We keep getting asked by university and company labs for small square pieces of silicon with a nickel film on them, ready to use. Some use the nickel as an electrode or a magnetic sample, some grow thin layers on it, and some heat it on purpose to watch nickel react directly with silicon. Please design one we can sell at about 5,000 a year. I'd like the full cost under $15 each, packed.

It has to drop into the holders they already own. Those have square pockets 10.2 to 10.5 mm wide, and the trade gauge for them accepts sides of 9.90 to 10.00 mm. The holder covers leave 0.6 mm of height. One common test cell carries the piece on two ledges, centred in the pocket with 8 mm between them, and presses a full-width contact bar on the middle with up to 5 N. It mustn't crack there.

For the electrical people, the nickel should stay under 2 ohms per square and carry at least nine tenths of the current. The layer growers want the nickel's (111) crystal face upward and a roughness under 2 nm. It goes into vacuum down to 1e-8 mbar, gets baked at 120 °C without the nickel changing, and sees argon, nitrogen, acetone and isopropanol. It should arrive clean, and people must be able to tell the working face at a glance.

---

The outline is settled by the holders: a square, never over 10.00 mm and never under 9.90 mm. What I can choose is the thickness, the grade of silicon, the nickel, what lies between the two, and the order in which the piece is coated and cut. There are two mechanical limits, 0.6 mm of height and the 5 N bar over an 8 mm gap. 

**What may lie between nickel and silicon**

The first choice is the interface. A thermal oxide under the nickel would insulate it, so the film would carry all the current, and it would hold back the reaction when hot. A thin titanium or chromium layer would help the nickel to stick. Either one puts a third material in the way of the users who want nickel to react directly with silicon. I leave both out and lay the nickel on clean, bare silicon.

That has two consequences. Nickel starts to form silicide at about 175 °C, so I set the highest bake at 150 °C for a film that must stay plain nickel. And since nothing insulates the silicon, its resistivity has to keep the current in the film.

Nickel in bulk has about 70 nΩ·m. A 100 nm film would then have 70e-9 / 100e-9 = 0.7 ohm per square. A sputtered film is worse than bulk, so I allow for double, and I allow the coater 10% on thickness: 140e-9 / 90e-9 = 1.56 ohms per square. That stays under 2. At 50 nm the same doubling gives 2.8, which misses. At 200 nm the resistance halves, but the film pulls about twice as hard on an interface with no adhesion layer, and takes twice as long to lay. I choose 100 nm.

For the silicon I take ordinary boron-doped stock at 1 to 20 ohm cm. The worst case is 1 ohm cm in the thickest wafer, 0.525 mm: 0.01 / 0.000525 = 19 ohms per square. The silicon's share of the current is then 1.56 / (1.56 + 19) = 7.6%, inside the tenth allowed. A heavily doped wafer of 0.01 ohm cm would have about 0.2 ohm per square and take most of the current.

**Thick enough for the bar, thin enough for the cover**

Silicon is brittle, and a sawn edge has small flakes that act as cracks. I allow flakes up to 0.05 mm. Treating one as a surface crack of that depth, with a toughness of about 0.9 MPa√m, the edge breaks at roughly 0.9 / (1.12 × √(π × 0.00005)) = 64 MPa. I want a factor of two on that, so 32 MPa.

Under the bar, the bending stress is 3 × F × L / (2 × b × t²). With 5 N, 8 mm and a width of 9.95 mm, 32 MPa needs at least 0.43 mm of silicon. The cover allows 0.6 mm. A stock wafer held within 0.025 mm must therefore be nominally between about 0.46 and 0.575 mm.

A 0.5 mm wafer sits in that window. At its thinnest, 0.475 mm, the stress is 3 × 5 × 8 / (2 × 9.95 × 0.475²) = 27 MPa. A 0.3 mm wafer with the same tolerance would reach 80 MPa, above the breaking estimate. The piece weighs 1.0 × 1.0 × 0.05 cm³ × 2.329 g/cm³ = 0.116 g, so tweezers on two opposite edges lift it easily.

The shape stays a plain square block. I order the wafer at its final thickness, after the supplier's etch and polish, so nothing is ground here. The crystal face is (100), and the edges run in the <110> directions, along and across the wafer's flat.

Only the front is polished. It gives the nickel a smooth base and turns the film into a mirror, while the etched back stays dull grey. That difference shows which face is which without a mark, and a second polish would only add cost.

**Coat the wafer whole, cut it last**

Cutting first would mean loading thousands of loose squares into a coater, with nickel creeping onto their edges unless each one is masked. Coating the whole wafer avoids both: the back lies covered and the edges do not exist yet. This is the choice that the $15 aim pushes hardest.

The wafer size follows from thickness and yield. Standard 150 mm wafers are 0.675 mm thick, too high for the covers. A 50 mm wafer with a 3 mm unusable rim gives nine pieces. A 100 mm wafer with the same rim gives 52, from nine cuts each way. With 5% rejected, 5,000 / (52 × 0.95) means 102 wafers a year, which is far too few to justify special tooling.

For the film I choose DC magnetron sputtering by an outside thin-film coater. Electroplating tends to start in islands on silicon of this resistivity, which is a poor start for 100 nm. In a sputtered film, grains with the close-packed (111) plane parallel to the surface have the lowest surface energy and tend to prevail. The coater strips the native oxide just before loading, because adhesion depends on that clean face.

For separation, scribing and breaking loses no material, but a break can wander and I have only a 0.1 mm band. A water-cooled diamond blade cuts straight through. With a pitch of 10.06 mm and an expected kerf of 0.088 mm, the sides come out at 9.972 mm. I set my own limits at 9.95 to 10.00 mm, which any kerf from 0.06 to 0.11 mm satisfies. In a 10.5 mm pocket, a 9.95 mm piece pushed against one wall still overlaps the far ledge by 1.25 − 0.55 = 0.70 mm.

**From wafer to bag**

The wafer is bought and inspected for thickness, resistivity and particles. The coater strips the oxide, sputters the front, measures the film and covers it with resist against saw dust, baked below 150 °C. We mount the wafer on tape, dice it, rinse it, release the pieces and wash off the resist with acetone and isopropanol. Acids and oxygen plasma are barred because they attack or oxidise the nickel. Pieces chipped beyond 0.05 mm, scratched or peeling are rejected. The rest go film up into a bought gel box, sealed in a vacuum bag.

**Check against the brief**

- Pockets and gauge: met at 9.95 to 10.00 mm, provided the kerf holds. Blade speed and feed are to be proved on the first wafer.
- Height: met, 0.525 mm at most against 0.6 mm.
- 5 N bar: met by calculation, 27 MPa against about 64 MPa, provided the edge flakes stay within 0.05 mm. This does not cover a sharp point load, which can cleave the silicon; such a clip should press only where the back is supported.
- Film resistance and current share: 1.56 ohms per square and 92% by calculation at the worst limits; to be tested on coated wafers.
- (111) face and roughness under 2 nm: to be tested. The polish gives a smooth base, but the film adds its own texture.
- 120 °C bake: not yet shown. It lies 55 °C below the start of silicide, but the reaction also depends on time, and the brief gives none. The longest bake must be asked of the users, then run on coated pieces with the film resistance measured before and after. The 150 °C limit needs the same proof.
- Direct reaction with silicon: met, as no layer is added between. The price is that the change cannot be undone, and work above the limit no longer happens on plain nickel.
- Vacuum to 1e-8 mbar: designed for 1e-9 mbar, with no glue, paint or trapped space; residue after cleaning is to be tested.
- Argon, nitrogen, acetone and isopropanol: met, as nickel and silicon bear all four.
- Clean on arrival: to be tested on packed samples. The film must never be wiped, because it scratches.
- Telling the faces apart: met, mirror against dull grey.
- 5,000 a year: 102 wafers give 102 × 52 × 0.95 = 5,039, but only if rejects stay at 5%. The first wafers must show the true rate, and the wafer order follows from it.
- $15 each: not costed. Stock wafers, one polished side, whole-wafer coating and the absence of tooling serve it. Before release, the wafer, coating, dicing, cleaning, inspection and packing must be priced; together they may take 52 × 0.95 × $15 = $741 per wafer.

The weakest point is adhesion, which rests entirely on the coater's cleaning and prompt loading. Each batch needs a check for peeling.

design.py (build123d, millimetres) builds the pieces and their assembly, and ends with product, the parts list, where each made piece names the folder of its shop programs. Its other words: bodies: what moves as one, the first standing still; order: each copy with the way it comes from, and how far; yearly: how many are made in a year; spec: the ratings, loads, sizes and flows of such a product.

FILE: design.py
"""Nickel-coated silicon chip: a square laboratory substrate, lying film up."""
from build123d import *


SIDE = 10  # back and edges fit holders for the customary 10 mm square substrate
SIDE_UNDER = 0.05  # a side may be this much smaller, and never larger
THICKNESS = 0.5
THICKNESS_TOL = 0.025  # each way
CHIPPING = 0.05  # the largest flake along a diced edge
FILM_NM = 100  # nickel (111) on the polished front, sputtered by an outside coater
TOP_C = 150

WAFER_D = 100  # the stock wafer that is coated whole and then diced
WAFER_FLAT = 32.5  # its flat runs along <110>, as the chip's edges do
WAFER_RIM = 3  # polish and film fall off here, so it gives no chips
PITCH = 10.06  # from chip to chip in the wafer: a side and a kerf


def make_chip():
    """Boron-doped (100) silicon, 1 to 20 ohm cm, with square diced edges; the etched back lies on z = 0."""
    with BuildPart() as chip:
        with BuildSketch():
            Rectangle(SIDE, SIDE)
        extrude(amount=THICKNESS)
    return chip.part


if __name__ == "__main__":
    assembly = Compound(children=[
        Location((0, 0, 0)) * make_chip(),  # Chip-1
    ])

product = {
    "name": "Nickel-coated silicon chip",
    "yearly": 5000,
    "pieces": {"Chip": {
        "folder": "chip",  # diced last, from a wafer that is already etched, polished and coated
        "material": "crystal silicon",  # prime grade, p-type, within 0.5 degrees of (100)
        "finish": "#808080 nickel",  # a mirror film on the front only, laid on the wafer outside this shop; back and edges are bare
    }},
    "bodies": {"chip": ["Chip-1"]},
    "order": [{"put": ["Chip-1"]}],
    "spec": {
        "size": [SIDE, SIDE, THICKNESS],
        "grams": 0.116,
        "mates": [["Chip-1", "square substrate 10 x 10", [0, 0, 0], [0, 0, -1]]],  # a trade size, no formal standard
        "vacuum": ["Chip-1"],
        "mbar": 1e-9,
        "bake_c": TOP_C,
        "wetted": ["Chip-1"],
        "meets": ["Ar", "N2", "acetone", "isopropanol"],
    },
}
